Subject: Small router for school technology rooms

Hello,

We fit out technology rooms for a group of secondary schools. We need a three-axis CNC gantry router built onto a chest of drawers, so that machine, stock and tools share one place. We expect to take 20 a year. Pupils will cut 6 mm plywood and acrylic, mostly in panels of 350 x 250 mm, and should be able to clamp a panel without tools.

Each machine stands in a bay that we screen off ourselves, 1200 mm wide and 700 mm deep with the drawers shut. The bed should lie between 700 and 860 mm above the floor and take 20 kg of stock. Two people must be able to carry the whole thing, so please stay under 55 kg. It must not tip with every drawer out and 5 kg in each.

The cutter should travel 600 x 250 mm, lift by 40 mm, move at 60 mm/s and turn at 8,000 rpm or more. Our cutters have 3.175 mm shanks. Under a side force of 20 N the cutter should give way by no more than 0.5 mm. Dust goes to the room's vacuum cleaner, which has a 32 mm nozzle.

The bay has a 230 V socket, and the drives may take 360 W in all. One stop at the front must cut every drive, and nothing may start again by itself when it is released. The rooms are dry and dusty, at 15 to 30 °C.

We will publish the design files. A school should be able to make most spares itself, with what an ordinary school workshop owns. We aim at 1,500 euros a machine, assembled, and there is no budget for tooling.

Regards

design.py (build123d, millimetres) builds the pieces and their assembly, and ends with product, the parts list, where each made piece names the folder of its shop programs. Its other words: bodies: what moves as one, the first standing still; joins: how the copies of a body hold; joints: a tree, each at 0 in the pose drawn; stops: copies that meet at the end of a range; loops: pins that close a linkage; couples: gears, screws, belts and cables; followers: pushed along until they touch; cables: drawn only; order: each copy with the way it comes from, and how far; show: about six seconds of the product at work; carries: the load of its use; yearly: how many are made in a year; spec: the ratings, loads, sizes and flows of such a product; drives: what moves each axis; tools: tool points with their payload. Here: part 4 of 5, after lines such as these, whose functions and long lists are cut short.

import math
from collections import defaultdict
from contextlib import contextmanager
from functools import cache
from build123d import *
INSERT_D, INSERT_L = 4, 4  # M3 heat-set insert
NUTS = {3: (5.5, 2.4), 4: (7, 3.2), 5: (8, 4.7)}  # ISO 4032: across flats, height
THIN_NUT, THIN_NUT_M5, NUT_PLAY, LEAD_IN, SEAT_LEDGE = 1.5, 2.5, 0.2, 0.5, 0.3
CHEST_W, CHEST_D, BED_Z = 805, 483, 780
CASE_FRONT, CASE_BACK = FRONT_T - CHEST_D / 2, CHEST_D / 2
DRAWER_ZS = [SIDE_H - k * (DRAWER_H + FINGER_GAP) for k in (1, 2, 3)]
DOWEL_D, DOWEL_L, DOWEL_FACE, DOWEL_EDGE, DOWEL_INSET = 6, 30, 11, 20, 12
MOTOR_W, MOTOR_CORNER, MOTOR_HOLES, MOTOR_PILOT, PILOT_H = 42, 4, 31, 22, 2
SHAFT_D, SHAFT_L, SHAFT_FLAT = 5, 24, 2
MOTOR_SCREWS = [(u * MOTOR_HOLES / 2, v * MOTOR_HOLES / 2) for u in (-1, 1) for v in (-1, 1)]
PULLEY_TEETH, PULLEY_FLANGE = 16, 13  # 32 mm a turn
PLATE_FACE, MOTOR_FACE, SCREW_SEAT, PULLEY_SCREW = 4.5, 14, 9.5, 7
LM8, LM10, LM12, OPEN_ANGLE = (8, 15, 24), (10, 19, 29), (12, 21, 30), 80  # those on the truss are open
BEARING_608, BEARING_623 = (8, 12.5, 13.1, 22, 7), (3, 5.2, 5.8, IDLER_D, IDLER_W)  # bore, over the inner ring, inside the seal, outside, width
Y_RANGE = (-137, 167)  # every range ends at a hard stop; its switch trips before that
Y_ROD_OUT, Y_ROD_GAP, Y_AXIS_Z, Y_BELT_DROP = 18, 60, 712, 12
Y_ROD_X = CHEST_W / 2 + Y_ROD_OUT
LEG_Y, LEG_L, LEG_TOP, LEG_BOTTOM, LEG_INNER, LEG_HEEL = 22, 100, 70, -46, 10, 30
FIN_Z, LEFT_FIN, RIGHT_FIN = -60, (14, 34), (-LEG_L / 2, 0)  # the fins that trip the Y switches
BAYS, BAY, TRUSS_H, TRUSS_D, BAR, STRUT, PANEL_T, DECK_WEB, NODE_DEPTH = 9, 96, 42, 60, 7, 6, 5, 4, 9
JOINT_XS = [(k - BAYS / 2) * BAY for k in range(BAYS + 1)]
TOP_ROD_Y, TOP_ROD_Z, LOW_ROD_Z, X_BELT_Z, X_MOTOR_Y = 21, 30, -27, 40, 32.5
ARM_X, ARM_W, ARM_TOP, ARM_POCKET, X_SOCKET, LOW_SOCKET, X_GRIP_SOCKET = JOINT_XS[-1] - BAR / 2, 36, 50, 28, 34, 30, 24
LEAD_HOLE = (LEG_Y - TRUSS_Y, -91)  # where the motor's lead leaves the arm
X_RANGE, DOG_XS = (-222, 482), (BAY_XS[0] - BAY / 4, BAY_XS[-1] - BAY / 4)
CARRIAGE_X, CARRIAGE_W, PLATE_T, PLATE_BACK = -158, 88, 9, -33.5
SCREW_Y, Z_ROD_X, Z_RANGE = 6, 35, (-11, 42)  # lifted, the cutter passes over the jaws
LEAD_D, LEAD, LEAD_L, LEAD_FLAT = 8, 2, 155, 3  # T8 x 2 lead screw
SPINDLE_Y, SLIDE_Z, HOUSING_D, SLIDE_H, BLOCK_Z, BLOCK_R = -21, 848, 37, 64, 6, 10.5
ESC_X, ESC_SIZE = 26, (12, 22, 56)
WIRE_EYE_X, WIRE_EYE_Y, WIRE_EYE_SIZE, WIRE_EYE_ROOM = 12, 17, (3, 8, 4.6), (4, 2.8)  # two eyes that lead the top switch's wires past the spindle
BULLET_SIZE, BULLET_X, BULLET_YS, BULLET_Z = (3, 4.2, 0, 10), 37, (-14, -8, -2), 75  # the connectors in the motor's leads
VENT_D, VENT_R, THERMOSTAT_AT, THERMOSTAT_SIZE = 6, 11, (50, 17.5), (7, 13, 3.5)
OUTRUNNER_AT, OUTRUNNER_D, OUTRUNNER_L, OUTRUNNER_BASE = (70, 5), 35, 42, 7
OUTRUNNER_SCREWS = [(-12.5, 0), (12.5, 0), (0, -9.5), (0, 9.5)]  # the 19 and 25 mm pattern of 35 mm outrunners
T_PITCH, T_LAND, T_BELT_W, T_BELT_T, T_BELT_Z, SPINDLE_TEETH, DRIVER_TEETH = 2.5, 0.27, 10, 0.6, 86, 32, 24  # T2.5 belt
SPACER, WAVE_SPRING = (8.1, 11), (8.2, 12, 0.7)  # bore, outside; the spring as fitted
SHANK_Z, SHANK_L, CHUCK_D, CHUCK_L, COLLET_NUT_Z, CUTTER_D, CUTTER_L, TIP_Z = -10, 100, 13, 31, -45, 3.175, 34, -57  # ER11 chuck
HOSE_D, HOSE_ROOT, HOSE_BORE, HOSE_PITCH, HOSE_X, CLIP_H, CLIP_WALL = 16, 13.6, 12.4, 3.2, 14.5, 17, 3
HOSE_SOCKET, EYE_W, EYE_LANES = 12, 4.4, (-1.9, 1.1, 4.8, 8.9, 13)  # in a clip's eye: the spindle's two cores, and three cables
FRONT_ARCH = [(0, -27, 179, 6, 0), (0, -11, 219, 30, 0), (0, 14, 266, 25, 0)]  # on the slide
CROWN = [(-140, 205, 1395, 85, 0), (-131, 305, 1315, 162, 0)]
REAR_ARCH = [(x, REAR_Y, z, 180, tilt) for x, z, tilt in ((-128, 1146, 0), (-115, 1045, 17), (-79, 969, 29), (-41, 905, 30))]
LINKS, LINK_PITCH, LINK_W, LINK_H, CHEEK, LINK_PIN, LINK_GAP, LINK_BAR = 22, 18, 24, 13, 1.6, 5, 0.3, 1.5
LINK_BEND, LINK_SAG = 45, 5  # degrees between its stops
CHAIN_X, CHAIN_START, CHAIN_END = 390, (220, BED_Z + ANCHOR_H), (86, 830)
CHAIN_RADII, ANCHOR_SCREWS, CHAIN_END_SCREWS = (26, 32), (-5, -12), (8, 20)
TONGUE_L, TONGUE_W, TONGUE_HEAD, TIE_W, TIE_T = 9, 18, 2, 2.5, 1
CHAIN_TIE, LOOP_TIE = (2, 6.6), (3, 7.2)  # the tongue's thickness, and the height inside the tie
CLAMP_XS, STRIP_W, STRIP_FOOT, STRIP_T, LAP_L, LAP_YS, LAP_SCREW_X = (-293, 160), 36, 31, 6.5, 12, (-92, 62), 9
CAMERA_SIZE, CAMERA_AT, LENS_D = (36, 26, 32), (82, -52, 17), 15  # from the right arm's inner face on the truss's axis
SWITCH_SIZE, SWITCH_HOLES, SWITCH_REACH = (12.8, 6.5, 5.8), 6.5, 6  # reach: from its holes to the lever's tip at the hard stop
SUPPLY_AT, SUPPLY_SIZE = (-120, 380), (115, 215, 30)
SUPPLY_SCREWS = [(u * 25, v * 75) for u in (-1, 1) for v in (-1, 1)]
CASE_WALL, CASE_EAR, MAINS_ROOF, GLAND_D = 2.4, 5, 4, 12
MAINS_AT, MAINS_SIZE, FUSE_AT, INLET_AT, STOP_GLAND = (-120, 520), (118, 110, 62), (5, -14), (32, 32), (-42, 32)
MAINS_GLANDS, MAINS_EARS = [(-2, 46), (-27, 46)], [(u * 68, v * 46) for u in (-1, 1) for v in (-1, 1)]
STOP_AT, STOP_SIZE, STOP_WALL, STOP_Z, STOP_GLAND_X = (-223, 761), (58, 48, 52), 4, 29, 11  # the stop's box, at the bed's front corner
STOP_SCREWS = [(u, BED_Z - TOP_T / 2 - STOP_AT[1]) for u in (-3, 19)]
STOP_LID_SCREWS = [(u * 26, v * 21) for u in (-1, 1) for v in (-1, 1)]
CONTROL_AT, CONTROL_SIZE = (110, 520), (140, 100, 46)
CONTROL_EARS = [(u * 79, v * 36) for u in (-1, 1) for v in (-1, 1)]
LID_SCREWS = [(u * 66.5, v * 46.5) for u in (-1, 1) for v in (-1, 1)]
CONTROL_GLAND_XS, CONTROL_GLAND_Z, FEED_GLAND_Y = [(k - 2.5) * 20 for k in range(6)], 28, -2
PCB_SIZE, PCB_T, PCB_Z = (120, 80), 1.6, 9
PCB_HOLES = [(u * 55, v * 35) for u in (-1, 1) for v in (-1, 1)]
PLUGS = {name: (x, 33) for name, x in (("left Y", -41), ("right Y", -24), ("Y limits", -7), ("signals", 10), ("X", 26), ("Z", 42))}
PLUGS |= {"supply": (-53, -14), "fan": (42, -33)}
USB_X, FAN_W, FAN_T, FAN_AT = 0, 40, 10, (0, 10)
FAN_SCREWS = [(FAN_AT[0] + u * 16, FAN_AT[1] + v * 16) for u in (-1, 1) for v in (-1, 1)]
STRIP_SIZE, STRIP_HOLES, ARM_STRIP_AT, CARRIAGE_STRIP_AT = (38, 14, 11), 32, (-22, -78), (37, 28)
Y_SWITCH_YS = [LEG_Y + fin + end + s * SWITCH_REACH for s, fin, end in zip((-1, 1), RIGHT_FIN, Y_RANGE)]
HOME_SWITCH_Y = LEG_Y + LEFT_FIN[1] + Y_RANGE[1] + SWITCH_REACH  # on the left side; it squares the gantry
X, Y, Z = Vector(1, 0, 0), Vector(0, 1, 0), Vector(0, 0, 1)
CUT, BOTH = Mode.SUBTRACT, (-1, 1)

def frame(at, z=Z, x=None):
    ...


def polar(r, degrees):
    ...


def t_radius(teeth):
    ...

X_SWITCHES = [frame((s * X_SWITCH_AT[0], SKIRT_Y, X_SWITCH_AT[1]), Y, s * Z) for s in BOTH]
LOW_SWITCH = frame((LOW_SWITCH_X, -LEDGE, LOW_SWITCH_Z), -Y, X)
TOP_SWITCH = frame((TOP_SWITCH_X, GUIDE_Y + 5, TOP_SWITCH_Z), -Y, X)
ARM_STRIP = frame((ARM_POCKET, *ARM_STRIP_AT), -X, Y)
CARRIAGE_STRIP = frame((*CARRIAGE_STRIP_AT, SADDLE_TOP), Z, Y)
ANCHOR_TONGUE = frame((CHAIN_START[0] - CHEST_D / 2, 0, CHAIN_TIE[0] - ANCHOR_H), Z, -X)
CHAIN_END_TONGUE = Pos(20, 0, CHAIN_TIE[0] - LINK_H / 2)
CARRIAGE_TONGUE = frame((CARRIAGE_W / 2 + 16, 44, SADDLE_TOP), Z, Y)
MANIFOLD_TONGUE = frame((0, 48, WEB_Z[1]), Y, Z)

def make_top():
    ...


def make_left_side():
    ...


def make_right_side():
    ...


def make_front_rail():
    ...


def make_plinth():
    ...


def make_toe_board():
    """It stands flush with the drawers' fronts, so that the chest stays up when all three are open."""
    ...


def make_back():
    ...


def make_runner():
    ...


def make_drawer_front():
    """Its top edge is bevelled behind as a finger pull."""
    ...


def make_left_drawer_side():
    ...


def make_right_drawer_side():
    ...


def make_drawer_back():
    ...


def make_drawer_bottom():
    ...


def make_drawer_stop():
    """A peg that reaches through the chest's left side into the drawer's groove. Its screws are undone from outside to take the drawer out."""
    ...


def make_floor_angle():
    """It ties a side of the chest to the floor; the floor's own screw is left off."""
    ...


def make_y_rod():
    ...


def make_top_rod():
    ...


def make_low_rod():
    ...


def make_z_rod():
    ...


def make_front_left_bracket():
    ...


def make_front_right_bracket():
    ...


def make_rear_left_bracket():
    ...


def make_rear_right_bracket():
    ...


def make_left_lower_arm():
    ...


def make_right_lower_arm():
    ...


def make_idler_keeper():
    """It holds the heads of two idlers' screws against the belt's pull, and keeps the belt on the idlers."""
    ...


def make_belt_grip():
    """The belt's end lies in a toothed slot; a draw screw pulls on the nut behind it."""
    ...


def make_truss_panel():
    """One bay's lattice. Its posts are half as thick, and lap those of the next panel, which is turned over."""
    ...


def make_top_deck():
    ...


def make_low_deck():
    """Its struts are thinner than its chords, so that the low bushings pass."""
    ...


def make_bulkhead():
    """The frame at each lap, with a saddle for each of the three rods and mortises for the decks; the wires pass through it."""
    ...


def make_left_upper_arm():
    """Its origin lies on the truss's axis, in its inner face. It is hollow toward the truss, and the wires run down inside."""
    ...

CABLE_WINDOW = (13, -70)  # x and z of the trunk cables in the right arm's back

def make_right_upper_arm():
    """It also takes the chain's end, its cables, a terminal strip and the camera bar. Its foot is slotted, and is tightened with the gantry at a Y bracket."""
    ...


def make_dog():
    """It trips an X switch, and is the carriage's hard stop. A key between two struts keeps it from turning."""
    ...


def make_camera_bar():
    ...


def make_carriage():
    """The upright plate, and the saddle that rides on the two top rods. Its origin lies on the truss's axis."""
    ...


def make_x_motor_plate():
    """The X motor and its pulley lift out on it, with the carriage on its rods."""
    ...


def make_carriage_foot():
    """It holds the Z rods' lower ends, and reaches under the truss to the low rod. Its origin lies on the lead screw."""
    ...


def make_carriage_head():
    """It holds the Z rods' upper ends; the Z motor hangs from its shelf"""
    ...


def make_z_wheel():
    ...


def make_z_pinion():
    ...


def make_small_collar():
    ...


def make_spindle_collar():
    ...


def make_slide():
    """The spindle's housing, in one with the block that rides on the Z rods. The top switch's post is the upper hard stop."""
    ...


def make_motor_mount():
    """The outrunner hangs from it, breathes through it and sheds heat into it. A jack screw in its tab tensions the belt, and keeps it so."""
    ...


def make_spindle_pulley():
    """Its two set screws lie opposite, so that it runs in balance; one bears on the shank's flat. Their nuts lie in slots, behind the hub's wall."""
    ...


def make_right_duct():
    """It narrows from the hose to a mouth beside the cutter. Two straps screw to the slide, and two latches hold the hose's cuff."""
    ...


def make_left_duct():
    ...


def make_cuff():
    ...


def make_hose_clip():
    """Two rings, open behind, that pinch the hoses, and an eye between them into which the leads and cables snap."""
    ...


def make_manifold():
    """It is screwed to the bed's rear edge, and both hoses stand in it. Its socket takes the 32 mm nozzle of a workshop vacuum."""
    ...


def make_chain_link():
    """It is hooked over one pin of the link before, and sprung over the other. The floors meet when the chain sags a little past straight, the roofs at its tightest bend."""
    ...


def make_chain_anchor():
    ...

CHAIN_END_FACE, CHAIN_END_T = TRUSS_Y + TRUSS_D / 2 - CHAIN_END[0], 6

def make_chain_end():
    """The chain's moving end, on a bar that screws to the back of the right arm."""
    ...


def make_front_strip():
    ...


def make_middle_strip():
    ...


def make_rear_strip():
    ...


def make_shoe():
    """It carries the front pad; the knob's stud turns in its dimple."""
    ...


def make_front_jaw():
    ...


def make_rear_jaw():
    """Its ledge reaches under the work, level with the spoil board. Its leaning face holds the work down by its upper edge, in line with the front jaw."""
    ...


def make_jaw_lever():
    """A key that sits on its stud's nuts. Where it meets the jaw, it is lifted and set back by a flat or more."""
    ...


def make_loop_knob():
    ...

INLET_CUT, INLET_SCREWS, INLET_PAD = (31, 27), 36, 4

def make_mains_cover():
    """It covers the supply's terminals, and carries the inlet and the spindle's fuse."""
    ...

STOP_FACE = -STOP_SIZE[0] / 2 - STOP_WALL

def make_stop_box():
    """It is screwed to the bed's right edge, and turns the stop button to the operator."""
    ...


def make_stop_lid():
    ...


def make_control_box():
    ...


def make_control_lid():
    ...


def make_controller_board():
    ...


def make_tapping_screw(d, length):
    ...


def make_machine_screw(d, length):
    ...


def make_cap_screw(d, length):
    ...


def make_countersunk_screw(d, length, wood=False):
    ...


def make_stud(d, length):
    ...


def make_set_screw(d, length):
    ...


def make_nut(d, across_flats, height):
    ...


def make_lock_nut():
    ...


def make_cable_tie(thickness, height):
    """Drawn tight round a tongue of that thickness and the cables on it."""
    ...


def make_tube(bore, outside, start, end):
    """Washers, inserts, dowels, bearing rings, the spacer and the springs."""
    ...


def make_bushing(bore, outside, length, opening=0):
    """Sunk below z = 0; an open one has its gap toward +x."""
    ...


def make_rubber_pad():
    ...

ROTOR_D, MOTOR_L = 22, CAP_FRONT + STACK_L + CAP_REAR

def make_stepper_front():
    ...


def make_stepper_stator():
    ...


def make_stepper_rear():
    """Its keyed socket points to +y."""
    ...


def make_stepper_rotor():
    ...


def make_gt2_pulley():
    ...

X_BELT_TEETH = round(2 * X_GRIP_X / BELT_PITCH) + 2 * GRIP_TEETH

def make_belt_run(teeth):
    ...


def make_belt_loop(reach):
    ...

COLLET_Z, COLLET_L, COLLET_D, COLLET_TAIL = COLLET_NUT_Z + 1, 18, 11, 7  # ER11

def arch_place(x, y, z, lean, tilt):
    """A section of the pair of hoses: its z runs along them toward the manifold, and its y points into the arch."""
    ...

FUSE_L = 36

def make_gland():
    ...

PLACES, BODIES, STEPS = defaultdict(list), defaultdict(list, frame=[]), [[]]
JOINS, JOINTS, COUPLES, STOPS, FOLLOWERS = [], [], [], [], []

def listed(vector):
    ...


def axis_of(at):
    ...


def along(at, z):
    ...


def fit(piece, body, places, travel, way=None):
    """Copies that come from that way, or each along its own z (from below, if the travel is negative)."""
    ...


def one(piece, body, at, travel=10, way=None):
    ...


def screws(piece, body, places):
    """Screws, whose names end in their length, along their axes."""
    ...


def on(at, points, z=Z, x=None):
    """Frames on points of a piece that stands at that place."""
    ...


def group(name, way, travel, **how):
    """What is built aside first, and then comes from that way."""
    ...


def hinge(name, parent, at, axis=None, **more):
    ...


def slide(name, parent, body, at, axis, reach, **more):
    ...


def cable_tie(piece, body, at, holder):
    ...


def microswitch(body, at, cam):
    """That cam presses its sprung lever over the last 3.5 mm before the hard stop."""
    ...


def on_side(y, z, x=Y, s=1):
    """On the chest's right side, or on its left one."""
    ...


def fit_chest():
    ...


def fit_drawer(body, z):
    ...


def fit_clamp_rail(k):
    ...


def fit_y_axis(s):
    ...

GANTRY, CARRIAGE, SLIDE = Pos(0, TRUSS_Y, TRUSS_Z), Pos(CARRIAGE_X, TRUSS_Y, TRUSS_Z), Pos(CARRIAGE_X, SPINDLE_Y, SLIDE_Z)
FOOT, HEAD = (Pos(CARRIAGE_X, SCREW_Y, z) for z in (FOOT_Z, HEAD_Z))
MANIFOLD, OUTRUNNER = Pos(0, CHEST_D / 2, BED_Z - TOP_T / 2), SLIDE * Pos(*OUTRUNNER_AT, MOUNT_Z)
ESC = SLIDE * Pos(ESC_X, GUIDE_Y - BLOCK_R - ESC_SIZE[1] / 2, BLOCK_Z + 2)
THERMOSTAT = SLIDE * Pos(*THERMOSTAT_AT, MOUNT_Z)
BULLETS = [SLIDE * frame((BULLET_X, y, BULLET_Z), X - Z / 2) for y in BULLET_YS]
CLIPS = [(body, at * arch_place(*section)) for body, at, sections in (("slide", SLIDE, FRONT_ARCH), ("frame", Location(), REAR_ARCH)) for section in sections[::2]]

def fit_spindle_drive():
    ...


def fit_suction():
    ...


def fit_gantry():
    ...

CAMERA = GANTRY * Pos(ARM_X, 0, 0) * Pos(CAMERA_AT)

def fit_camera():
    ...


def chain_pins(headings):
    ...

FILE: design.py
def chain_headings(y):
    """The links' headings with the gantry at y: a run on the table, a bend, and a run back to the arm."""
    radius = min(max(CHAIN_RADII[1] + y / 8, CHAIN_RADII[0]), CHAIN_RADII[1])
    headings = lambda flat, bend: [min(max(math.degrees(((k + 0.5) * LINK_PITCH - flat) / radius), 0), bend) for k in range(LINKS)]
    end = lambda flat, bend: complex(*chain_pins(headings(flat, bend))[-1])
    flat, bend = 212 - y / 2, 195
    for _ in range(20):
        miss = complex(CHAIN_END[0] + y, CHAIN_END[1]) - (here := end(flat, bend))
        a, b = (end(flat + 0.01, bend) - here) / 0.01, (end(flat, bend + 0.01) - here) / 0.01
        flat, bend = flat + (miss / b).imag / (a / b).imag, bend + (miss / a).imag / (b / a).imag
    return headings(flat, bend)


def chain_turns(y):
    headings = chain_headings(y)
    return [b - a for a, b in zip([0] + headings, headings)]


ANCHOR, CHAIN_EYE = frame((CHAIN_X, *CHAIN_START), Z, -Y), frame((CHAIN_X, *CHAIN_END), Z, Y)
LINK_PLACES = [Pos(CHAIN_X, *pin) * Rot(-heading, 0, 0) * Rot(0, 0, -90) for pin, heading in zip(chain_pins(chain_headings(0)), chain_headings(0))]


def fit_chain():
    one("Chain anchor", "frame", ANCHOR)
    screws("Wood screw 3x12", "frame", on(ANCHOR, [(u, 0, LINK_BAR - LINK_H / 2) for u in ANCHOR_SCREWS]))
    for k, (at, turn) in enumerate(zip(LINK_PLACES, chain_turns(0)), 1):
        one("Chain link", f"link {k}", at, LINK_H, Plane(at).x_dir)
        hinge(f"link {k}", f"link {k - 1}" if k > 1 else "frame", at, -X, range=[round(-LINK_SAG * (k > 1) - turn, 1), round(LINK_BEND - turn, 1)], limp=True)
    one("Chain end", "gantry", CHAIN_EYE, LINK_H, Y)
    screws("Tapping screw 2.9x13", "gantry", [frame((ARM_X + x, CHAIN_END[0] + CHAIN_END_FACE + CHAIN_END_T, CHAIN_END[1]), Y) for x in CHAIN_END_SCREWS])
    cable_tie("Chain tie", "frame", ANCHOR * ANCHOR_TONGUE, "Chain anchor-1")
    cable_tie("Chain tie", "gantry", CHAIN_EYE * CHAIN_END_TONGUE, "Chain end-1")
    cable_tie("Loop tie", "frame", MANIFOLD * MANIFOLD_TONGUE, "Manifold-1")
    cable_tie("Loop tie", "carriage", CARRIAGE * CARRIAGE_TONGUE, "Carriage-1")


SUPPLY, MAINS, CONTROL, STOP = (on_side(*at) for at in (SUPPLY_AT, MAINS_AT, CONTROL_AT, STOP_AT))
FUSE, INLET = MAINS * Pos(*FUSE_AT, MAINS_SIZE[2]), MAINS * frame((MAINS_SIZE[0] / 2 + CASE_WALL, *INLET_AT), X, Y)
STOP_BUTTON = STOP * frame((STOP_FACE, 0, STOP_Z), -X, Y)
STOP_PORTS = [MAINS * frame((STOP_GLAND[0], MAINS_SIZE[1] / 2 + CASE_WALL, STOP_GLAND[1]), Y, Z), STOP * frame((STOP_GLAND_X, -STOP_SIZE[1] / 2 - CASE_WALL, STOP_Z), -Y, -Z)]
MAINS_PORTS = on(MAINS, [(MAINS_SIZE[0] / 2 + CASE_WALL, y, z) for y, z in MAINS_GLANDS], X, Y)
CONTROL_PORTS = on(CONTROL, [(x, CONTROL_SIZE[1] / 2 + CASE_WALL, CONTROL_GLAND_Z) for x in CONTROL_GLAND_XS], Y, Z)
FEED_PORT = CONTROL * frame((-CONTROL_SIZE[0] / 2 - CASE_WALL, FEED_GLAND_Y, CONTROL_GLAND_Z), -X, Y)
PCB, LID = along(CONTROL, PCB_Z), along(CONTROL, CONTROL_SIZE[2])
Y_SWITCHES = [on_side(y, Y_AXIS_Z + FIN_Z, s * Z) for s, y in zip(BOTH, Y_SWITCH_YS)]
HOME_SWITCH = on_side(HOME_SWITCH_Y, Y_AXIS_Z + FIN_Z, -Z, -1)


def glands(ports):
    fit("Gland", "frame", ports, 10)
    fit("Gland nut", "frame", [along(port, -CASE_WALL - 6) for port in ports], -7)


def fit_electrics():
    with group("mains cover", X, 35):
        one("Mains cover", "frame", MAINS)
        glands(MAINS_PORTS + STOP_PORTS[:1])
        one("Mains inlet", "frame", INLET, 30)
        screws("Tapping screw 2.9x9.5", "frame", on(INLET, [(0, s * INLET_SCREWS / 2, 3) for s in BOTH]))
        one("Fuse holder", "frame", FUSE, FUSE_L + 2)
        one("Gland nut", "frame", along(FUSE, -MAINS_ROOF - 6), -FUSE_L)
    screws("Tapping screw 3.5x19", "frame", on(along(MAINS, CASE_EAR), MAINS_EARS))
    one("Stop box", "frame", STOP)
    screws("Tapping screw 3.5x25", "frame", on(along(STOP, STOP_WALL), STOP_SCREWS))
    glands(STOP_PORTS[1:])
    one("Stop contacts", "frame", STOP_BUTTON, STOP_SIZE[2], X)
    one("Stop button", "frame", STOP_BUTTON, 14)
    one("Stop lid", "frame", along(STOP, STOP_SIZE[2]))
    screws("Tapping screw 2.9x9.5", "frame", on(along(STOP, STOP_SIZE[2] + CASE_WALL), STOP_LID_SCREWS))
    one("Control box", "frame", CONTROL)
    screws("Tapping screw 3.5x19", "frame", on(along(CONTROL, CASE_EAR), CONTROL_EARS))
    one("Controller board", "frame", PCB, 45)
    screws("Tapping screw 2.9x9.5", "frame", on(along(PCB, PCB_T), PCB_HOLES))
    glands(CONTROL_PORTS + [FEED_PORT])
    with group("lid", X, 15):
        one("Control lid", "frame", LID)
        one("Fan", "frame", LID * Pos(*FAN_AT, 0), -10)
        screws("Pan screw M3x16", "frame", on(along(LID, CASE_WALL), FAN_SCREWS))
        fit("Nut M3", "frame", on(along(LID, -FAN_T - NUTS[3][1]), FAN_SCREWS), -5)
    screws("Tapping screw 2.9x9.5", "frame", on(along(LID, CASE_WALL), LID_SCREWS))
    for at in Y_SWITCHES:
        microswitch("frame", at, "Right lower arm-1")
    microswitch("frame", HOME_SWITCH, "Left lower arm-1")


slide("Y", "frame", "gantry", (-Y_ROD_X, LEG_Y, Y_AXIS_Z), Y, Y_RANGE)
slide("X", "gantry", "carriage", CARRIAGE.position, X, X_RANGE)
slide("Z", "carriage", "slide", FOOT.position, Z, Z_RANGE)
for joint, ends, mover, stops in (
    ("Y", Y_RANGE, "Right lower arm-1", ("Front right bracket-1", "Rear right bracket-1")),
    ("X", X_RANGE, "Carriage-1", ("Dog-1", "Dog-2")),
    ("Z", Z_RANGE, "Slide-1", ("Carriage foot-1", "Carriage head-1")),
):
    STOPS.extend({"joint": joint, "at": end, "between": [mover, stop]} for end, stop in zip(ends, stops))
fit_chest()
for number, height in enumerate(DRAWER_ZS, 1):
    fit_drawer(f"drawer {number}", height)

for number in range(len(CLAMP_XS)):
    fit_clamp_rail(number)
Y_MOTORS = [fit_y_axis(hand) for hand in BOTH]
X_MOTOR, Z_MOTOR = fit_gantry()
fit_spindle_drive()
fit_suction()
fit_camera()
fit_chain()
fit_electrics()

# ---------------------------------------------------------------- product

WHITE, BLACK, STEEL = "white plastic", "black plastic", "mild steel S235"


def made(material, finish, *names, **more):
    return {name: {"folder": name.lower().replace(" ", "_"), "material": material, "finish": finish, **more} for name in names}


def bought(name, material, finish, grams=None, **more):
    return {"bought": name, "material": material, "finish": finish, **({"grams": grams} if grams else {}), **more}


def thread(d, pitch, start, end, male=False):
    return {"male": male, "d": d, "pitch": pitch, "from": listed(start), "to": listed(end)}


STANDARDS = {
    "Tapping screw": "TAPPING", "Wood screw": "WOOD", "Cap screw": "ISO4762", "Pan screw": "ISO7045", "Countersunk screw": "ISO10642",
    "Set screw": "ISO4026", "Stud": "ROD", "Nut": "ISO4032", "Thin nut": "ISO4035", "Lock nut": "ISO10511", "Inner ring": "BEARING", "Outer ring": "BEARING",
}
STEPPER = "stepper motor NEMA 17 x 40, 1.7 A, 0.42 N m"
OUTRUNNER_NAME = "brushless outrunner motor 3542 with built-in fan, 560 KV, 24 V 300 W"
LEAD_SET = "lead screw T8 x 2 x 155 with anti-backlash nut set, 40 N preload"
SWITCH, CAMERA_NAME = "subminiature lever microswitch 30 V 1 A", "wireless camera 5 V 1 W"

PIECES = {
    **made("MDF", "white paint", "Top", "Left side", "Right side", "Front rail", "Plinth", "Toe board", "Back", "Drawer front", "Left drawer side", "Right drawer side", "Drawer back", "Drawer bottom"),
    **made("beech", "beech", "Runner"),
    **made("hardened shaft steel", "steel", "Y rod", "Top rod", "Low rod", "Z rod"),
    **made("aluminium 6061-T6", "aluminium", "Small collar", "Spindle collar", "Floor angle"),
    **made("PETG", WHITE, "Front left bracket", "Front right bracket", "Rear left bracket", "Rear right bracket", "Left upper arm", "Right upper arm", "Belt grip", "Idler keeper"),
    **made("PETG", WHITE, "Left lower arm", "Right lower arm", "Carriage", "Carriage foot"),
    **made("PETG", WHITE, "X motor plate", "Carriage head", "Z wheel", "Z pinion", "Left duct", "Right duct", "Cuff", "Hose clip", "Manifold"),
    **made("ASA", WHITE, "Slide", "Spindle pulley"),
    **made("aluminium 5052-H32", "aluminium", "Motor mount"),
    **made("ABS V0", WHITE, "Mains cover"),
    **made("ABS V0", "#e8c21a plastic", "Stop box", "Stop lid"),
    **made("PETG", WHITE, "Control box", "Control lid", "Chain anchor", "Chain end", "Shoe", "Drawer stop"),
    **made("PETG", WHITE, "Chain link", flexible=True),
    **made("PLA", WHITE, "Truss panel", "Top deck", "Low deck", "Bulkhead", "Dog", "Camera bar", "Front strip", "Middle strip", "Rear strip", "Front jaw", "Rear jaw", "Jaw lever", "Loop knob"),
    **made("FR4", "green", "Controller board"),
    **{name: {"bought": f"{STANDARDS[kind]} {size}"} for name in PLACES for kind, _, size in [name.rpartition(" ")] if kind in STANDARDS},
    "Tapping screw 2x10": bought("thread-forming pan screw 2 x 10", STEEL, "zinc steel", threads=[thread(2, -0.9, (0, 0, 0), (0, 0, -10), True)]),
    "Insert": {"bought": "INSERT M3x4"},
    "Gland": {"bought": "GLAND M12"},
    "Gland nut": {"bought": "ISO4035 M12x1.5"},
    "Rubber pad": {"bought": "FOOT 16x1"},
    "Spacer": bought("steel bearing spacer 8.1 x 11 x 10", STEEL, "steel"),
    "Wave spring": bought("wave spring washer 8.2 x 12, 40 N at 0.7", "spring steel", "blackened steel", 0.2),  # 1.2 high when free, and drawn flat
    "Large washer M4": bought("washer ISO 7093, 4.3 x 12 x 1", STEEL, "zinc steel"),
    "Chain tie": bought("cable tie 2.5 x 80", "PA6", BLACK, flexible=True),
    "Loop tie": bought("cable tie 2.5 x 100", "PA6", BLACK, flexible=True),
    "Dowel": bought("fluted wood dowel 6 x 30", "beech", "beech"),
    "Bushing LM8UU": bought("linear ball bushing LM8UU", "bearing steel 100Cr6", "blackened steel", 16),
    "Bushing LM10UU-OP": bought("open linear ball bushing LM10UU-OP with fixing hole", "bearing steel 100Cr6", "steel", 23),
    "Bushing LM12UU-OP": bought("open linear ball bushing LM12UU-OP with fixing hole", "bearing steel 100Cr6", "steel", 26),
    "Stepper front": bought(STEPPER, "aluminium A380", "#6f6a66 paint", 30, threads=[thread(3, 0.5, (u, v, 0), (u, v, 4.5)) for u, v in MOTOR_SCREWS]),
    "Stepper stator": bought(STEPPER, STEEL, "black paint", 155),
    "Stepper rear": bought(STEPPER, "aluminium A380", "#6f6a66 paint", 32),
    "Stepper rotor": bought(STEPPER, STEEL, "steel", 63),
    "GT2 pulley": bought(f"GT2 timing pulley, {PULLEY_TEETH} teeth, bore 5", "aluminium 6061-T6", "aluminium", threads=[thread(3, 0.5, (SHAFT_D / 2, 0, PULLEY_SCREW), (PULLEY_FLANGE / 2, 0, PULLEY_SCREW))]),
    **{f"{axis} belt{part}": bought(f"GT2 timing belt 6 mm, open length for {axis}", "rubber", "black rubber") for axis in "XY" for part in ("", " loop")},
    "Lead screw": bought(LEAD_SET, "stainless steel 304", "steel", threads=[thread(4, 0.7, (0, 0, LEAD_L), (0, 0, LEAD_L - 10))]),
    "Lead nut": bought(LEAD_SET, "brass C360", "brass"),
    "Back nut": bought(LEAD_SET, "brass C360", "brass"),  # it runs on the lead screw's thread, which is left off
    "Backlash spring": bought(LEAD_SET, "spring steel", "steel", 2),  # DIN 2098 1.25 x 12.5, 27 long when free
    "Chuck": bought("collet chuck C8-ER11-100L, with a flat", "alloy steel 42CrMo4", "steel", threads=[thread(CHUCK_D, 0.75, (0, 0, SHANK_Z - CHUCK_L), (0, 0, COLLET_NUT_Z + 14), True)]),
    "Collet": bought("ER11 spring collet 3.175", "spring steel", "steel"),
    "Collet nut": bought("ER11 mini clamping nut M13 x 0.75", "alloy steel 42CrMo4", "blackened steel", threads=[thread(CHUCK_D, 0.75, (0, 0, COLLET_Z + 2), (0, 0, COLLET_NUT_Z + 14))]),
    "Cutter": bought("carbide end mill 3.175, two flutes", "tool steel O1", "steel"),
    "Outrunner stator": bought(OUTRUNNER_NAME, "copper", "black paint", 80, threads=[thread(3, 0.5, (u, v, 0), (u, v, -6)) for u, v in OUTRUNNER_SCREWS]),
    "Outrunner bell": bought(OUTRUNNER_NAME, STEEL, "#1d4f9c paint", 60),
    "Driver pulley": bought("T2.5 timing pulley, 24 teeth, bore 5", "aluminium 6061-T6", "aluminium", threads=[thread(3, 0.5, (SHAFT_D / 2, 0, 0), (t_radius(DRIVER_TEETH), 0, 0))]),
    "Spindle belt": bought("T2.5 timing belt, 10 wide, 210 long", "rubber", "#8a8478 rubber"),
    "Speed controller": bought("brushless speed controller 24 V 30 A, 1 to 2 ms pulse", "PVC", "#1d4f9c plastic", 30),
    "Bullet connector": bought("gilt bullet connector 3.5, mated pair", "brass C360", "brass"),
    "Thermostat": bought("bimetal thermostat with gilt signal contacts, opens at 70 C, 30 V 0.1 A", "stainless steel 304", "steel", 2),
    **{f"{hand} hose": bought("corrugated suction hose 16 mm, 1350 long", "PP", BLACK, flexible=True) for hand in ("Left", "Right")},
    **{f"{hand} rear hose": bought("corrugated suction hose 16 mm, its rear leg", "PP", BLACK, flexible=True) for hand in ("Left", "Right")},
    "Microswitch": bought(SWITCH, "PA6", BLACK, 1),
    "Switch lever": bought(SWITCH, "stainless spring steel 301", "steel"),
    "Terminal strip": bought("plug-in terminal strip, two rows of 5 ways, 30 V 15 A", "PA6", WHITE, 6),
    "Lens": bought(CAMERA_NAME, "ABS", BLACK),
    "Camera": bought(CAMERA_NAME, "ABS", WHITE, 30, threads=[thread(4, 0.7, (0, CAMERA_SIZE[1] / 2, 0), (0, CAMERA_SIZE[1] / 2 - 6, 0))]),
    "Supply": bought("enclosed power supply 230 V to 24 V 15 A", "aluminium 5052-H32", "aluminium", 760, threads=[thread(4, 0.7, (u, v, 0), (u, v, 5)) for u, v in SUPPLY_SCREWS]),
    "Mains inlet": bought("IEC C14 inlet 250 V 10 A with fuse T4A", "PA6", BLACK, 14),
    "Stop button": bought("latching emergency stop head 22 mm", "PA6", "#c0281e plastic", 25, threads=[thread(22, 1, (0, 0, 0), (0, 0, -12), True)]),
    "Stop contacts": bought("stop switch contact block, 2 NC, 250 V 10 A", "PA6", BLACK, 30, threads=[thread(22, 1, (0, 0, -STOP_WALL), (0, 0, -12))]),
    "Fuse holder": bought("panel fuse holder 32 V 20 A with fuse 15 A", "PA6", BLACK, 8, threads=[thread(GLAND_D, 1.5, (0, 0, 0), (0, 0, -14), True)]),
    "Fan": bought("fan 40 x 10, 24 V 1.5 W", "PBT-GF30", BLACK, 14),
}

# Electrics
# 230 V: C14 inlet with a T4A fuse in the live core -> four-core cable -> latching stop button at the bed's front corner, both poles -> supply; its case is earthed.
#   The stop button so cuts every drive and the spindle. The fall of the 24 V aborts the program (A0), so nothing starts again by itself.
# 24 V, 15 A, from the supply, which limits its own current: feed cable -> controller board (7.5 A fuse);
#   15 A fuse in the mains cover -> two silicone cores of 1.5 mm2, in free air over the hoses' arch -> speed controller (12 A).
# 5 V, 1 A, from the board's regulator: Arduino Nano, camera, switch inputs. A diode ahead of it keeps the USB's 5 V off the 24 V rail.
# Firmware: Grbl 1.1h with ENABLE_DUAL_AXIS for Y, and its spindle output built for a servo or ESC (timer 2 at 61 Hz).
# Right Y motor: DRV8825, 1.13 A rms, step D3 and direction D6 -> right Y cable, through the chain.
# Left Y motor:  DRV8825, 1.13 A rms, step A4 and direction A3 -> left Y cable, through the chain -> arm strip -> four single wires through the truss.
#   The two face each other and must turn opposite ways, so coil A is crossed on the board at the left plug.
# X and Z motors: DRV8825, 1.13 and 0.5 A rms -> X and Z cables, over the hoses' arch. X and Y run at 16 microsteps, Z at 8.
# Spindle motor: speed controller -> three phase leads. D11 gives it a pulse of 1 ms at M5, which arms it, and up to 2 ms at full speed,
#   by the signal cable over the arch -> carriage strip -> a slack four-core lead to the slide.
# Limit switches, normally closed, in series: both of X on D9 by the signal cable; both of Y, at the right, on D10 by their own leads;
#   on D12 the left Y switch, both of Z, and the thermostat on the motor mount, which stops a cut at 70 C.
#   Homing runs Z up, then Y to the rear, where each motor stops at its own switch and the gantry comes square, then X.
#   The Y switches' leads share a sleeve in their gland, left off
# Camera: 5 V by the left Y cable and the arm strip. Fan: 24 V from the board. The steppers have no encoders and no brakes.

CABLES, JACKET, RED, BLUE, GREEN = [], "black rubber", "#a81c24 plastic", "#1f4a66 plastic", "#1f3d30 plastic"


def way(body, at, *points):
    """Stations (x, y, z) or (x, y, z, heading) of a cable, on a piece that stands at that place."""
    return [(body, (at * Pos(*p[:3])).position, axis_of(at * frame((0, 0, 0), p[3])) if p[3:] else None) for p in points]


def cable(d, finish, *ways):
    stations, through = sum(ways, []), []
    for k, (body, here, heading) in enumerate(stations):
        legs = [b - a for a, b in ((stations[max(k - 1, 0)][1], here), (here, stations[min(k + 1, len(stations) - 1)][1]))]
        through.append([body, listed(here), listed(heading or sum((leg.normalized() for leg in legs if leg.length), Vector()).normalized())])
    CABLES.append({"d": d, "finish": finish, "through": through})


def backward(stations):
    return [(body, here, heading and -heading) for body, here, heading in stations[::-1]]


def out_through(port, v=0, u=0):
    return way("frame", port, (u, v, -8, Z), (u, v, 22, Z))


def plug(name, u=0):
    return way("frame", PCB, (PLUGS[name][0] + u, PLUGS[name][1], PCB_T, Z))


def terminal(k):
    """One of the supply's nine, from L, N and earth on."""
    return way("frame", SUPPLY, ((k - 4) * 9.5, SUPPLY_SIZE[1] / 2 - 2, 15, Y))


def socket(motor, u=0):
    return way(motor[0], PLACES["Stepper rear"][motor[1]], (u, MOTOR_W / 2 + 4, MOTOR_L - 5, -Y))


WORLD = Location()
LEFT_Y, RIGHT_Y, X_SOCKET_ON, Z_SOCKET_ON = ("gantry", 0), ("gantry", 1), ("carriage", 2), ("carriage", 3)


def through_chain(u, v):
    """Up behind the chest, along the chain in that lane, and in at the right arm's window."""
    window = ARM_X + CABLE_WINDOW[0] - u, CABLE_WINDOW[1] - v
    stations = way("frame", WORLD, (CHAIN_X + 16 + u, CASE_BACK + 32 + v, 650), (CHAIN_X + u, CASE_BACK + 28 + v, BED_Z - 14, Z))
    stations += way("frame", ANCHOR, (CHAIN_START[0] - CASE_BACK - TONGUE_L, u, v, X))
    for k, at in enumerate(LINK_PLACES, 1):
        stations += way(f"link {k}", at, (LINK_PITCH / 2, u, v, X))
    stations += way("gantry", CHAIN_EYE, (15, -u, v, X), (20 + TONGUE_L, -u, v, X), (52 - u, -26, -12))
    return stations + way("gantry", GANTRY, (window[0], TRUSS_D / 2 + 4, window[1], -Y), (window[0], TRUSS_D / 2 - 10, window[1], -Y))


def from_board(name, u, v):
    """From that plug to the chest's rear corner, in that lane."""
    port = CONTROL_PORTS[list(PLUGS).index(name)]
    return plug(name) + out_through(port) + way("frame", port, (0, 20, 40 - u), (v, CASE_BACK - 10 - port.position.Y, 42 - u))


def into_truss(x, y, z):
    """Up inside the right arm, in front of the low rod."""
    return way("gantry", GANTRY, (ARM_X + x, -13, -48, Z), (ARM_X + x, -13, -22, Z), (ARM_X - 12, y, z, -X))


def over_arch(lane, drift=6):
    """Along the chest's back to the manifold's tie, and in that lane of the clips up the hoses and over their crown."""
    v, u = EYE_LANES[lane], (-7.5, -4.5, -1, 3, 7)[lane]
    eye = lambda body, at: way(body, at, (0, v, CLIP_H / 2, -Z), (0, v, -CLIP_H / 2, -Z))
    free = lambda section, x=0: way("frame", arch_place(*section), (x, v + 1.1 * abs(x), 0, -Z))
    behind = way("frame", WORLD, (CHEST_W / 2 - 20, CASE_BACK + 14, 600 + u, -X), (110, CASE_BACK + 30, 620 + u, -X))
    tied = way("frame", MANIFOLD * MANIFOLD_TONGUE, *((reach, u, 2.1, X) for reach in (-14, TONGUE_L + 2)))
    rear = free(REAR_ARCH[3]) + eye(*CLIPS[3]) + free(REAR_ARCH[1], drift) + eye(*CLIPS[2])
    return behind + tied + rear + free(CROWN[1]) + free(CROWN[0]) + eye(*CLIPS[1])


def to_carriage(name, lane):
    """It leaves the hoses at their upper front clip, and drops to the carriage's tie in a bow that takes up Z. Between its two ties, which are never more than 530 apart, it is 1300 long."""
    u = (3 - lane) * 5
    bow = way("slide", SLIDE, (14 + u / 2, 30 - u, 222)) + way("carriage", CARRIAGE, (52 + u, 10, 155), (66 + u, 62, 100))
    tied = way("carriage", CARRIAGE * CARRIAGE_TONGUE, *((reach, -u, 2.1, -X) for reach in (TONGUE_L + 2, -6)))
    return from_board(name, 6 - 4 * lane, -6) + over_arch(lane) + bow + tied


def arm_strip(u, heading=Z):
    return way("gantry", GANTRY * Pos(ARM_X, 0, 0) * ARM_STRIP, (u, 0, STRIP_SIZE[2], heading))


def carriage_strip(u, heading=Z):
    return way("carriage", CARRIAGE * CARRIAGE_STRIP, (u, 0, STRIP_SIZE[2], heading))


def switch_leads(body, at, *ways, heading=Y):
    """Two wires, side by side, to a microswitch's outer pins."""
    for s in BOTH:
        beside = [(on_body, here + (X + Y) * s, toward) for on_body, here, toward in sum(ways, [])]
        cable(1.3, BLACK, beside, way(body, at, (5 * s, -4, SWITCH_SIZE[2] / 2, heading)))


def wire_mains():
    poles = [way("frame", INLET, (u, v, -28, -Z)) for u, v in ((-6, -7), (-6, 7), (-2, 0))]
    for k, finish in enumerate(("#6b3f1d plastic", "#1d4f9c plastic")):
        ends = poles[k] + way("frame", MAINS, (-22, 20 + 4 * k, 25 + 14 * k)), terminal(k) + way("frame", MAINS, (-39 + 4 * k, -5, 24))
        for s, end in zip(BOTH, ends):
            u, v = 1.2 * BOTH[k], 1.2 * s
            run = out_through(STOP_PORTS[0], v, u) + backward(out_through(STOP_PORTS[1], v, -u))
            cable(2.4, finish, end, run, way("frame", STOP_BUTTON, (-3 + 4 * s, 6 * BOTH[k], -51), (6 + 5 * s, 9 * BOTH[k], -42, Z)))
    cable(6.4, JACKET, out_through(STOP_PORTS[0]), backward(out_through(STOP_PORTS[1])))
    cable(2.4, "#8fae2b plastic", poles[2], way("frame", MAINS, (10, 10, 20), (-16, -14, 15)), backward(terminal(2)))
    cable(5, JACKET, terminal(6), way("frame", MAINS, (26, -12, 24)), out_through(MAINS_PORTS[0]), backward(out_through(FEED_PORT)), backward(plug("supply")))
    for s, finish in zip(BOTH, (RED, BLACK)):
        cable(1.3, finish, plug("fan", 1.25 * s), way("frame", LID, (FAN_AT[0] + FAN_W / 2, FAN_AT[1] - 12 - s, -FAN_T / 2, -X)))
    for s, at in zip(BOTH, Y_SWITCHES):
        run = way("frame", on_side(at.position.Y, at.position.Z), (-s * 30, -26, 4), (s * 16, -16, 4))
        switch_leads("frame", at, plug("Y limits", 2 * s - 2), out_through(CONTROL_PORTS[2], s), run)
    behind = way("frame", WORLD, (CHEST_W / 2 + 14, 160, 625), *((s * CHEST_W / 2, CASE_BACK + 6, 640) for s in (1, -1)), (-CHEST_W / 2 - 5, CASE_BACK, 648))
    switch_leads("frame", HOME_SWITCH, plug("Y limits", 4), out_through(CONTROL_PORTS[2], 0, 1.4), behind)


def wire_gantry():
    lead_hole = lambda s, u=0, v=0: way("gantry", GANTRY, *((s * (ARM_X + x), LEAD_HOLE[0] + u, LEAD_HOLE[1] + v, s * X) for x in (ARM_POCKET - 2, ARM_W)), (s * (ARM_X + 48 + v), LEAD_HOLE[0] + u, -110))
    cable(4.4, JACKET, from_board("left Y", -3, 6), through_chain(-3, -2.3), arm_strip(9, -Z))
    cable(4, JACKET, from_board("right Y", 3, 6), through_chain(3, -2.3), way("gantry", GANTRY, (ARM_X + 10, -18, -84)), lead_hole(1), socket(RIGHT_Y))
    cable(3, JACKET, arm_strip(-11), into_truss(20, -14, 0)[:2], way("gantry", GANTRY, (ARM_X + ARM_POCKET, 0, 0, X), (ARM_X + ARM_W + 2, 0, 0, X), (ARM_X + 52, -12, 10), (ARM_X + 80, -20, 17)), way("gantry", CAMERA, (12, CAMERA_SIZE[1] / 2, 0, -Y)))
    sags = {RED: [(-200, -9), (-240, -9), (-296, -10), (-336, -6), (-388, 7), (-426, 2)], BLACK: [(-204, -7), (-262, -8), (-310, -3), (-348, -10), (-426, -9)]}
    sags |= {BLUE: [(-200, -10), (-240, -9), (-296, -11), (-347, -6), (-399, -6), (-426, -9)], GREEN: [(-200, -9), (-290, -9), (-373, -7), (-399, -4), (-426, -7)]}
    for k, (finish, sag) in enumerate(sags.items()):
        y, u, v = 2 * k - 12, (k // 2 - 0.5) * 2.1, (0.5 - k % 2) * 2.1
        run = way("gantry", GANTRY, (JOINT_XS[3], y, -9, -X), *((x, y, z) for x, z in sag), (-ARM_X - 12, -13, -25, -Z), (-ARM_X - 12, -30, -72))
        cable(2, finish, arm_strip(-8 + k), into_truss(7 + 2 * k, y, -9), run, lead_hole(-1, u, v), socket(LEFT_Y, 2 * k - 3))


def wire_carriage():
    cable(4, JACKET, to_carriage("X", 2), way("carriage", CARRIAGE, (67, 20, 62), (58, 24, 84)), socket(X_SOCKET_ON))
    cable(4, JACKET, to_carriage("Z", 3), way("carriage", CARRIAGE, (58, 10, 53), (46, -8, 55)), socket(Z_SOCKET_ON))
    cable(4, JACKET, to_carriage("signals", 4), way("carriage", CARRIAGE, (60, 27, 63, Z), (50, 25, 80, -X)), carriage_strip(-3, -Z))
    for s, at in zip(BOTH, X_SWITCHES):
        switch_leads("carriage", CARRIAGE * at, carriage_strip(11), way("carriage", CARRIAGE, (42, 46, 63), (47, 48, 50), (47, 49, 22), (22, 49, 12 + 3 * s), (0, 47, 12 + 3 * s)))
    switch_leads("carriage", FOOT * LOW_SWITCH, carriage_strip(-11), way("carriage", CARRIAGE, (40, 4, 65), (46, -36, 44), (46, -38, -30), (46, -42, -42), (47, -62, -43), (38, -69, -46)), heading=-X)
    esc = lambda u, v, heading=Z: way("slide", ESC, (u, v, ESC_SIZE[2], heading))
    wire_eyes = [(s * (WIRE_EYE_X + WIRE_EYE_SIZE[0] / 2 + 1), WIRE_EYE_Y, SLIDE_H + WIRE_EYE_ROOM[1] / 2, -X) for s in (1, -1)]
    switch_leads("slide", SLIDE * TOP_SWITCH, esc(-3, 8), way("slide", SLIDE, *wire_eyes))
    for s in BOTH:
        cable(1.3, BLACK, esc(3, 8 + s), way("slide", THERMOSTAT, (-THERMOSTAT_SIZE[0] / 2, 1.5 * s, -THERMOSTAT_SIZE[2] / 2, X)))
    for k, (finish, bullet) in enumerate(zip((RED, BLACK, BLACK), BULLETS)):
        entry = Vector(polar(1, 225 - 18 * k))
        cable(3, finish, esc(2 - 2 * k, 5 * k - 8), way("slide", bullet, (0, 0, 0, Z), (0, 0, BULLET_SIZE[3], Z)), way("slide", OUTRUNNER, (*(entry * OUTRUNNER_D / 2 - Z * OUTRUNNER_BASE / 2), -entry)))
    eye = lambda lane: way("slide", CLIPS[0][1], *((0, EYE_LANES[lane], s * CLIP_H / 2, -Z) for s in (1, -1)))
    down = lambda u: way("slide", SLIDE, (15 + 3 * u, -21, 142), (37 + 3 * u, -20, 108), (27 + 3 * u, -18, 82)) + esc(3 * u - 2, -9, -Z)
    under_box = lambda s: way("frame", CONTROL, (-100, -55 + 1.5 * s, 24), (-40, -72 + 1.5 * s, 5), (85, -66 + 1.5 * s, 4), (128 - 1.5 * s, 30, 4))
    fused = way("frame", FUSE, (5.5, 0, -20, X))
    cable(3, RED, terminal(7), way("frame", MAINS, (20, -20, 14)), way("frame", FUSE, (0, 0, -FUSE_L, Z)))
    for lane, (s, source, drift) in enumerate(zip(BOTH, (fused, terminal(5) + way("frame", MAINS, (22, -24, 34))), (-14, 4))):
        mid = way("slide", SLIDE * arch_place(*FRONT_ARCH[1]), (0, EYE_LANES[lane], 0, -Z))
        cable(3, JACKET, source, out_through(MAINS_PORTS[1], 0, 1.5 * s), under_box(s), over_arch(lane, drift), mid, eye(lane), down(lane))
    cable(2.6, JACKET, carriage_strip(3), way("carriage", CARRIAGE, (46, 18, 112)), way("slide", SLIDE, (28, 50, 196), (6, 0, 214)), eye(2), down(-1))
    for s in BOTH:
        sections = [("slide", CLIPS[1][1], CLIP_H / 2 + 2), *(("frame", arch_place(*section), 0) for section in CROWN), ("frame", CLIPS[2][1], -CLIP_H / 2 - 2)]
        cable(HOSE_D, BLACK, *(way(body, at, (s * HOSE_X, 0, reach, Z)) for body, at, reach in sections))


wire_mains()
wire_gantry()
wire_carriage()

FREE_LINKS = (16, 20)


def traverse(start, end, seconds):
    stages, rest = max(abs(end - start) // 20, 1), chain_turns(0)
    for y in (start + (end - start) * (k + 1) / stages for k in range(stages)):
        turns = {f"link {k}": round(a - b, 2) for k, (a, b) in enumerate(zip(chain_turns(y), rest), 1) if k not in FREE_LINKS}
        yield {"Y": y, **turns}, seconds / stages


def show():
    moves = [({"Z": 40}, 0.6), ({"X": 230}, 1), ({"Z": -5}, 0.6), *traverse(0, -100, 1), ({"X": -30}, 1.1), *traverse(-100, 0, 1), ({"Z": 0, "X": 0}, 0.7)]
    clock = 0
    for move, seconds in moves:
        clock += seconds
        yield {"move": {**move, "spindle": round(720 * clock)}, "seconds": seconds, "steady": "Y" in move}


product = {
    "name": "Gantry router",
    "yearly": 20,
    "pieces": PIECES,
    "bodies": dict(BODIES),
    "joins": JOINS,
    "joints": JOINTS,
    "stops": STOPS,
    "followers": FOLLOWERS,
    "loops": [{"between": [f"link {LINKS}", "gantry"], "at": [CHAIN_X, *CHAIN_END], "axis": [1, 0, 0]}],
    "couples": COUPLES,
    "drives": [
        # 0.28 N m on a pulley of 32 mm a turn; 0.12 N m through 46 : 12 into a 2 mm lead; 0.2 N m at 12 A through 32 : 24
        *({"joint": "Y", "by": list(motor), "rated": 40, "peak": 54, "speed": 80} for motor in Y_MOTORS),
        {"joint": "X", "by": list(X_MOTOR), "rated": 40, "peak": 54, "speed": 80},
        {"joint": "Z", "by": list(Z_MOTOR), "rated": 280, "peak": 400, "speed": 6},
        {"joint": "spindle", "by": ["Outrunner stator-1", "Outrunner bell-1"], "rated": 0.25, "peak": 0.33, "speed": 60000},
    ],
    "tools": [{"on": "Cutter-1", "at": [CARRIAGE_X, SPINDLE_Y, SLIDE_Z + TIP_Z], "payload_kg": 2}],
    "carries": [{"on": ["Top-1"], "newtons": 200}],
    "cables": CABLES,
    "order": STEPS[0],
    "show": list(show()),
    "spec": {
        "grams": 45000,
        "volts": 230,
        "watts": 360,
        "loads": [{"on": "Cutter-1", "newtons": 20, "way": [0, 1, 0]}],
    },
}

if __name__ == "__main__":
    assembly = Compound(children=[
        *[at * make_top() for at in PLACES["Top"]],  # Top
        *[at * make_left_side() for at in PLACES["Left side"]],  # Left side
        *[at * make_right_side() for at in PLACES["Right side"]],  # Right side
        *[at * make_front_rail() for at in PLACES["Front rail"]],  # Front rail
        *[at * make_plinth() for at in PLACES["Plinth"]],  # Plinth
        *[at * make_toe_board() for at in PLACES["Toe board"]],  # Toe board
        *[at * make_back() for at in PLACES["Back"]],  # Back
        *[at * make_drawer_front() for at in PLACES["Drawer front"]],  # Drawer front
        *[at * make_left_drawer_side() for at in PLACES["Left drawer side"]],  # Left drawer side
        *[at * make_right_drawer_side() for at in PLACES["Right drawer side"]],  # Right drawer side
        *[at * make_drawer_back() for at in PLACES["Drawer back"]],  # Drawer back
        *[at * make_drawer_bottom() for at in PLACES["Drawer bottom"]],  # Drawer bottom
        *[at * make_runner() for at in PLACES["Runner"]],  # Runner
        *[at * make_drawer_stop() for at in PLACES["Drawer stop"]],  # Drawer stop
        *[at * make_floor_angle() for at in PLACES["Floor angle"]],  # Floor angle
        *[at * make_y_rod() for at in PLACES["Y rod"]],  # Y rod
        *[at * make_top_rod() for at in PLACES["Top rod"]],  # Top rod
        *[at * make_low_rod() for at in PLACES["Low rod"]],  # Low rod
        *[at * make_z_rod() for at in PLACES["Z rod"]],  # Z rod
        *[at * make_small_collar() for at in PLACES["Small collar"]],  # Small collar
        *[at * make_spindle_collar() for at in PLACES["Spindle collar"]],  # Spindle collar
        *[at * make_front_left_bracket() for at in PLACES["Front left bracket"]],  # Front left bracket
        *[at * make_front_right_bracket() for at in PLACES["Front right bracket"]],  # Front right bracket
        *[at * make_rear_left_bracket() for at in PLACES["Rear left bracket"]],  # Rear left bracket
        *[at * make_rear_right_bracket() for at in PLACES["Rear right bracket"]],  # Rear right bracket
        *[at * make_left_upper_arm() for at in PLACES["Left upper arm"]],  # Left upper arm
        *[at * make_right_upper_arm() for at in PLACES["Right upper arm"]],  # Right upper arm
        *[at * make_belt_grip() for at in PLACES["Belt grip"]],  # Belt grip
        *[at * make_idler_keeper() for at in PLACES["Idler keeper"]],  # Idler keeper
        *[at * make_left_lower_arm() for at in PLACES["Left lower arm"]],  # Left lower arm
        *[at * make_right_lower_arm() for at in PLACES["Right lower arm"]],  # Right lower arm
        *[at * make_carriage() for at in PLACES["Carriage"]],  # Carriage
        *[at * make_carriage_foot() for at in PLACES["Carriage foot"]],  # Carriage foot
        *[at * make_x_motor_plate() for at in PLACES["X motor plate"]],  # X motor plate
        *[at * make_carriage_head() for at in PLACES["Carriage head"]],  # Carriage head
        *[at * make_z_wheel() for at in PLACES["Z wheel"]],  # Z wheel
        *[at * make_z_pinion() for at in PLACES["Z pinion"]],  # Z pinion
        *[at * make_left_duct() for at in PLACES["Left duct"]],  # Left duct
        *[at * make_right_duct() for at in PLACES["Right duct"]],  # Right duct
        *[at * make_cuff() for at in PLACES["Cuff"]],  # Cuff
        *[at * make_hose_clip() for at in PLACES["Hose clip"]],  # Hose clip
        *[at * make_manifold() for at in PLACES["Manifold"]],  # Manifold
        *[at * make_slide() for at in PLACES["Slide"]],  # Slide
        *[at * make_motor_mount() for at in PLACES["Motor mount"]],  # Motor mount
        *[at * make_spindle_pulley() for at in PLACES["Spindle pulley"]],  # Spindle pulley
        *[at * make_mains_cover() for at in PLACES["Mains cover"]],  # Mains cover
        *[at * make_stop_box() for at in PLACES["Stop box"]],  # Stop box
        *[at * make_stop_lid() for at in PLACES["Stop lid"]],  # Stop lid
        *[at * make_control_box() for at in PLACES["Control box"]],  # Control box
        *[at * make_control_lid() for at in PLACES["Control lid"]],  # Control lid
        *[at * make_chain_anchor() for at in PLACES["Chain anchor"]],  # Chain anchor
        *[at * make_chain_end() for at in PLACES["Chain end"]],  # Chain end
        *[at * make_shoe() for at in PLACES["Shoe"]],  # Shoe
        *[at * make_chain_link() for at in PLACES["Chain link"]],  # Chain link
        *[at * make_truss_panel() for at in PLACES["Truss panel"]],  # Truss panel
        *[at * make_top_deck() for at in PLACES["Top deck"]],  # Top deck
        *[at * make_low_deck() for at in PLACES["Low deck"]],  # Low deck
        *[at * make_bulkhead() for at in PLACES["Bulkhead"]],  # Bulkhead
        *[at * make_dog() for at in PLACES["Dog"]],  # Dog
        *[at * make_camera_bar() for at in PLACES["Camera bar"]],  # Camera bar
        *[at * make_front_strip() for at in PLACES["Front strip"]],  # Front strip
        *[at * make_middle_strip() for at in PLACES["Middle strip"]],  # Middle strip
        *[at * make_rear_strip() for at in PLACES["Rear strip"]],  # Rear strip
        *[at * make_front_jaw() for at in PLACES["Front jaw"]],  # Front jaw
        *[at * make_rear_jaw() for at in PLACES["Rear jaw"]],  # Rear jaw
        *[at * make_jaw_lever() for at in PLACES["Jaw lever"]],  # Jaw lever
        *[at * make_loop_knob() for at in PLACES["Loop knob"]],  # Loop knob
        *[at * make_controller_board() for at in PLACES["Controller board"]],  # Controller board
        *[at * make_countersunk_screw(3.5, 25, wood=True) for at in PLACES["Wood screw 3.5x25"]],  # Wood screw 3.5x25
        *[at * make_machine_screw(4, 22) for at in PLACES["Pan screw M4x22"]],  # Pan screw M4x22
        *[at * make_nut(3, NUTS[3][0], THIN_NUT) for at in PLACES["Thin nut M3"]],  # Thin nut M3
        *[at * make_nut(5, *NUTS[5]) for at in PLACES["Nut M5"]],  # Nut M5
        *[at * make_countersunk_screw(3, 6) for at in PLACES["Countersunk screw M3x6"]],  # Countersunk screw M3x6
        *[at * make_stud(5, 22) for at in PLACES["Stud M5x22"]],  # Stud M5x22
        *[at * make_nut(5, NUTS[5][0], THIN_NUT_M5) for at in PLACES["Thin nut M5"]],  # Thin nut M5
        *[at * make_nut(4, *NUTS[4]) for at in PLACES["Nut M4"]],  # Nut M4
        *[at * make_stud(4, 25) for at in PLACES["Stud M4x25"]],  # Stud M4x25
        *[at * make_tapping_screw(3.5, 19) for at in PLACES["Tapping screw 3.5x19"]],  # Tapping screw 3.5x19
        *[at * make_nut(3, *NUTS[3]) for at in PLACES["Nut M3"]],  # Nut M3
        *[at * make_set_screw(3, 4) for at in PLACES["Set screw M3x4"]],  # Set screw M3x4
        *[at * make_set_screw(3, 5) for at in PLACES["Set screw M3x5"]],  # Set screw M3x5
        *[at * make_cap_screw(3, 8) for at in PLACES["Cap screw M3x8"]],  # Cap screw M3x8
        *[at * make_tube(*BEARING_623[:2], 0, BEARING_623[4]) for at in PLACES["Inner ring 623"]],  # Inner ring 623
        *[at * make_tube(*BEARING_623[2:4], 0, BEARING_623[4]) for at in PLACES["Outer ring 623"]],  # Outer ring 623
        *[at * make_cap_screw(3, 16) for at in PLACES["Cap screw M3x16"]],  # Cap screw M3x16
        *[at * make_cap_screw(3, 12) for at in PLACES["Cap screw M3x12"]],  # Cap screw M3x12
        *[at * make_tapping_screw(2.9, 13) for at in PLACES["Tapping screw 2.9x13"]],  # Tapping screw 2.9x13

        *[at * make_tapping_screw(2.9, 19) for at in PLACES["Tapping screw 2.9x19"]],  # Tapping screw 2.9x19
        *[at * make_tapping_screw(2, 10) for at in PLACES["Tapping screw 2x10"]],  # Tapping screw 2x10
        *[at * make_tapping_screw(2.9, 9.5) for at in PLACES["Tapping screw 2.9x9.5"]],  # Tapping screw 2.9x9.5
        *[at * make_tube(*BEARING_608[:2], 0, BEARING_608[4]) for at in PLACES["Inner ring 608"]],  # Inner ring 608
        *[at * make_tube(*BEARING_608[2:4], 0, BEARING_608[4]) for at in PLACES["Outer ring 608"]],  # Outer ring 608
        *[at * make_countersunk_screw(3, 20, wood=True) for at in PLACES["Wood screw 3x20"]],  # Wood screw 3x20
        *[at * make_set_screw(3, 3) for at in PLACES["Set screw M3x3"]],  # Set screw M3x3
        *[at * make_set_screw(4, 8) for at in PLACES["Set screw M4x8"]],  # Set screw M4x8
        *[at * make_countersunk_screw(3, 8) for at in PLACES["Countersunk screw M3x8"]],  # Countersunk screw M3x8
        *[at * make_machine_screw(3, 5) for at in PLACES["Pan screw M3x5"]],  # Pan screw M3x5
        *[at * make_machine_screw(4, 8) for at in PLACES["Pan screw M4x8"]],  # Pan screw M4x8
        *[at * make_set_screw(3, 12) for at in PLACES["Set screw M3x12"]],  # Set screw M3x12
        *[at * make_stud(3, 35) for at in PLACES["Stud M3x35"]],  # Stud M3x35
        *[at * make_lock_nut() for at in PLACES["Lock nut M3"]],  # Lock nut M3
        *[at * make_cap_screw(3, 25) for at in PLACES["Cap screw M3x25"]],  # Cap screw M3x25
        *[at * make_machine_screw(3, 20) for at in PLACES["Pan screw M3x20"]],  # Pan screw M3x20
        *[at * make_set_screw(3, 10) for at in PLACES["Set screw M3x10"]],  # Set screw M3x10
        *[at * make_set_screw(3, 8) for at in PLACES["Set screw M3x8"]],  # Set screw M3x8
        *[at * make_tapping_screw(3.5, 25) for at in PLACES["Tapping screw 3.5x25"]],  # Tapping screw 3.5x25
        *[at * make_tapping_screw(2.9, 6.5) for at in PLACES["Tapping screw 2.9x6.5"]],  # Tapping screw 2.9x6.5
        *[at * make_machine_screw(4, 14) for at in PLACES["Pan screw M4x14"]],  # Pan screw M4x14
        *[at * make_countersunk_screw(3, 12, wood=True) for at in PLACES["Wood screw 3x12"]],  # Wood screw 3x12
        *[at * make_machine_screw(3, 16) for at in PLACES["Pan screw M3x16"]],  # Pan screw M3x16
        *[at * make_tube(3, INSERT_D, -INSERT_L, 0) for at in PLACES["Insert"]],  # Insert
        *[at * make_gland() for at in PLACES["Gland"]],  # Gland
        *[at * make_nut(GLAND_D, 18, 6) for at in PLACES["Gland nut"]],  # Gland nut
        *[at * make_rubber_pad() for at in PLACES["Rubber pad"]],  # Rubber pad
        *[at * make_tube(*SPACER, SHANK_Z, 0) for at in PLACES["Spacer"]],  # Spacer
        *[at * make_tube(*WAVE_SPRING[:2], 0, WAVE_SPRING[2]) for at in PLACES["Wave spring"]],  # Wave spring
        *[at * make_tube(4.3, 12, 0, 1) for at in PLACES["Large washer M4"]],  # Large washer M4
        *[at * make_cable_tie(*CHAIN_TIE) for at in PLACES["Chain tie"]],  # Chain tie
        *[at * make_cable_tie(*LOOP_TIE) for at in PLACES["Loop tie"]],  # Loop tie
        *[at * make_tube(0, DOWEL_D - 0.05, 0, DOWEL_L) for at in PLACES["Dowel"]],  # Dowel
        *[at * make_bushing(*LM8) for at in PLACES["Bushing LM8UU"]],  # Bushing LM8UU
        *[at * make_bushing(*LM10, OPEN_ANGLE) for at in PLACES["Bushing LM10UU-OP"]],  # Bushing LM10UU-OP
        *[at * make_bushing(*LM12, OPEN_ANGLE) for at in PLACES["Bushing LM12UU-OP"]],  # Bushing LM12UU-OP
        *[at * make_stepper_front() for at in PLACES["Stepper front"]],  # Stepper front
        *[at * make_stepper_stator() for at in PLACES["Stepper stator"]],  # Stepper stator
        *[at * make_stepper_rear() for at in PLACES["Stepper rear"]],  # Stepper rear
        *[at * make_stepper_rotor() for at in PLACES["Stepper rotor"]],  # Stepper rotor
        *[at * make_gt2_pulley() for at in PLACES["GT2 pulley"]],  # GT2 pulley
        *[at * make_belt_run(X_BELT_TEETH) for at in PLACES["X belt"]],  # X belt
        *[at * make_belt_loop(X_MOTOR_Y) for at in PLACES["X belt loop"]],  # X belt loop
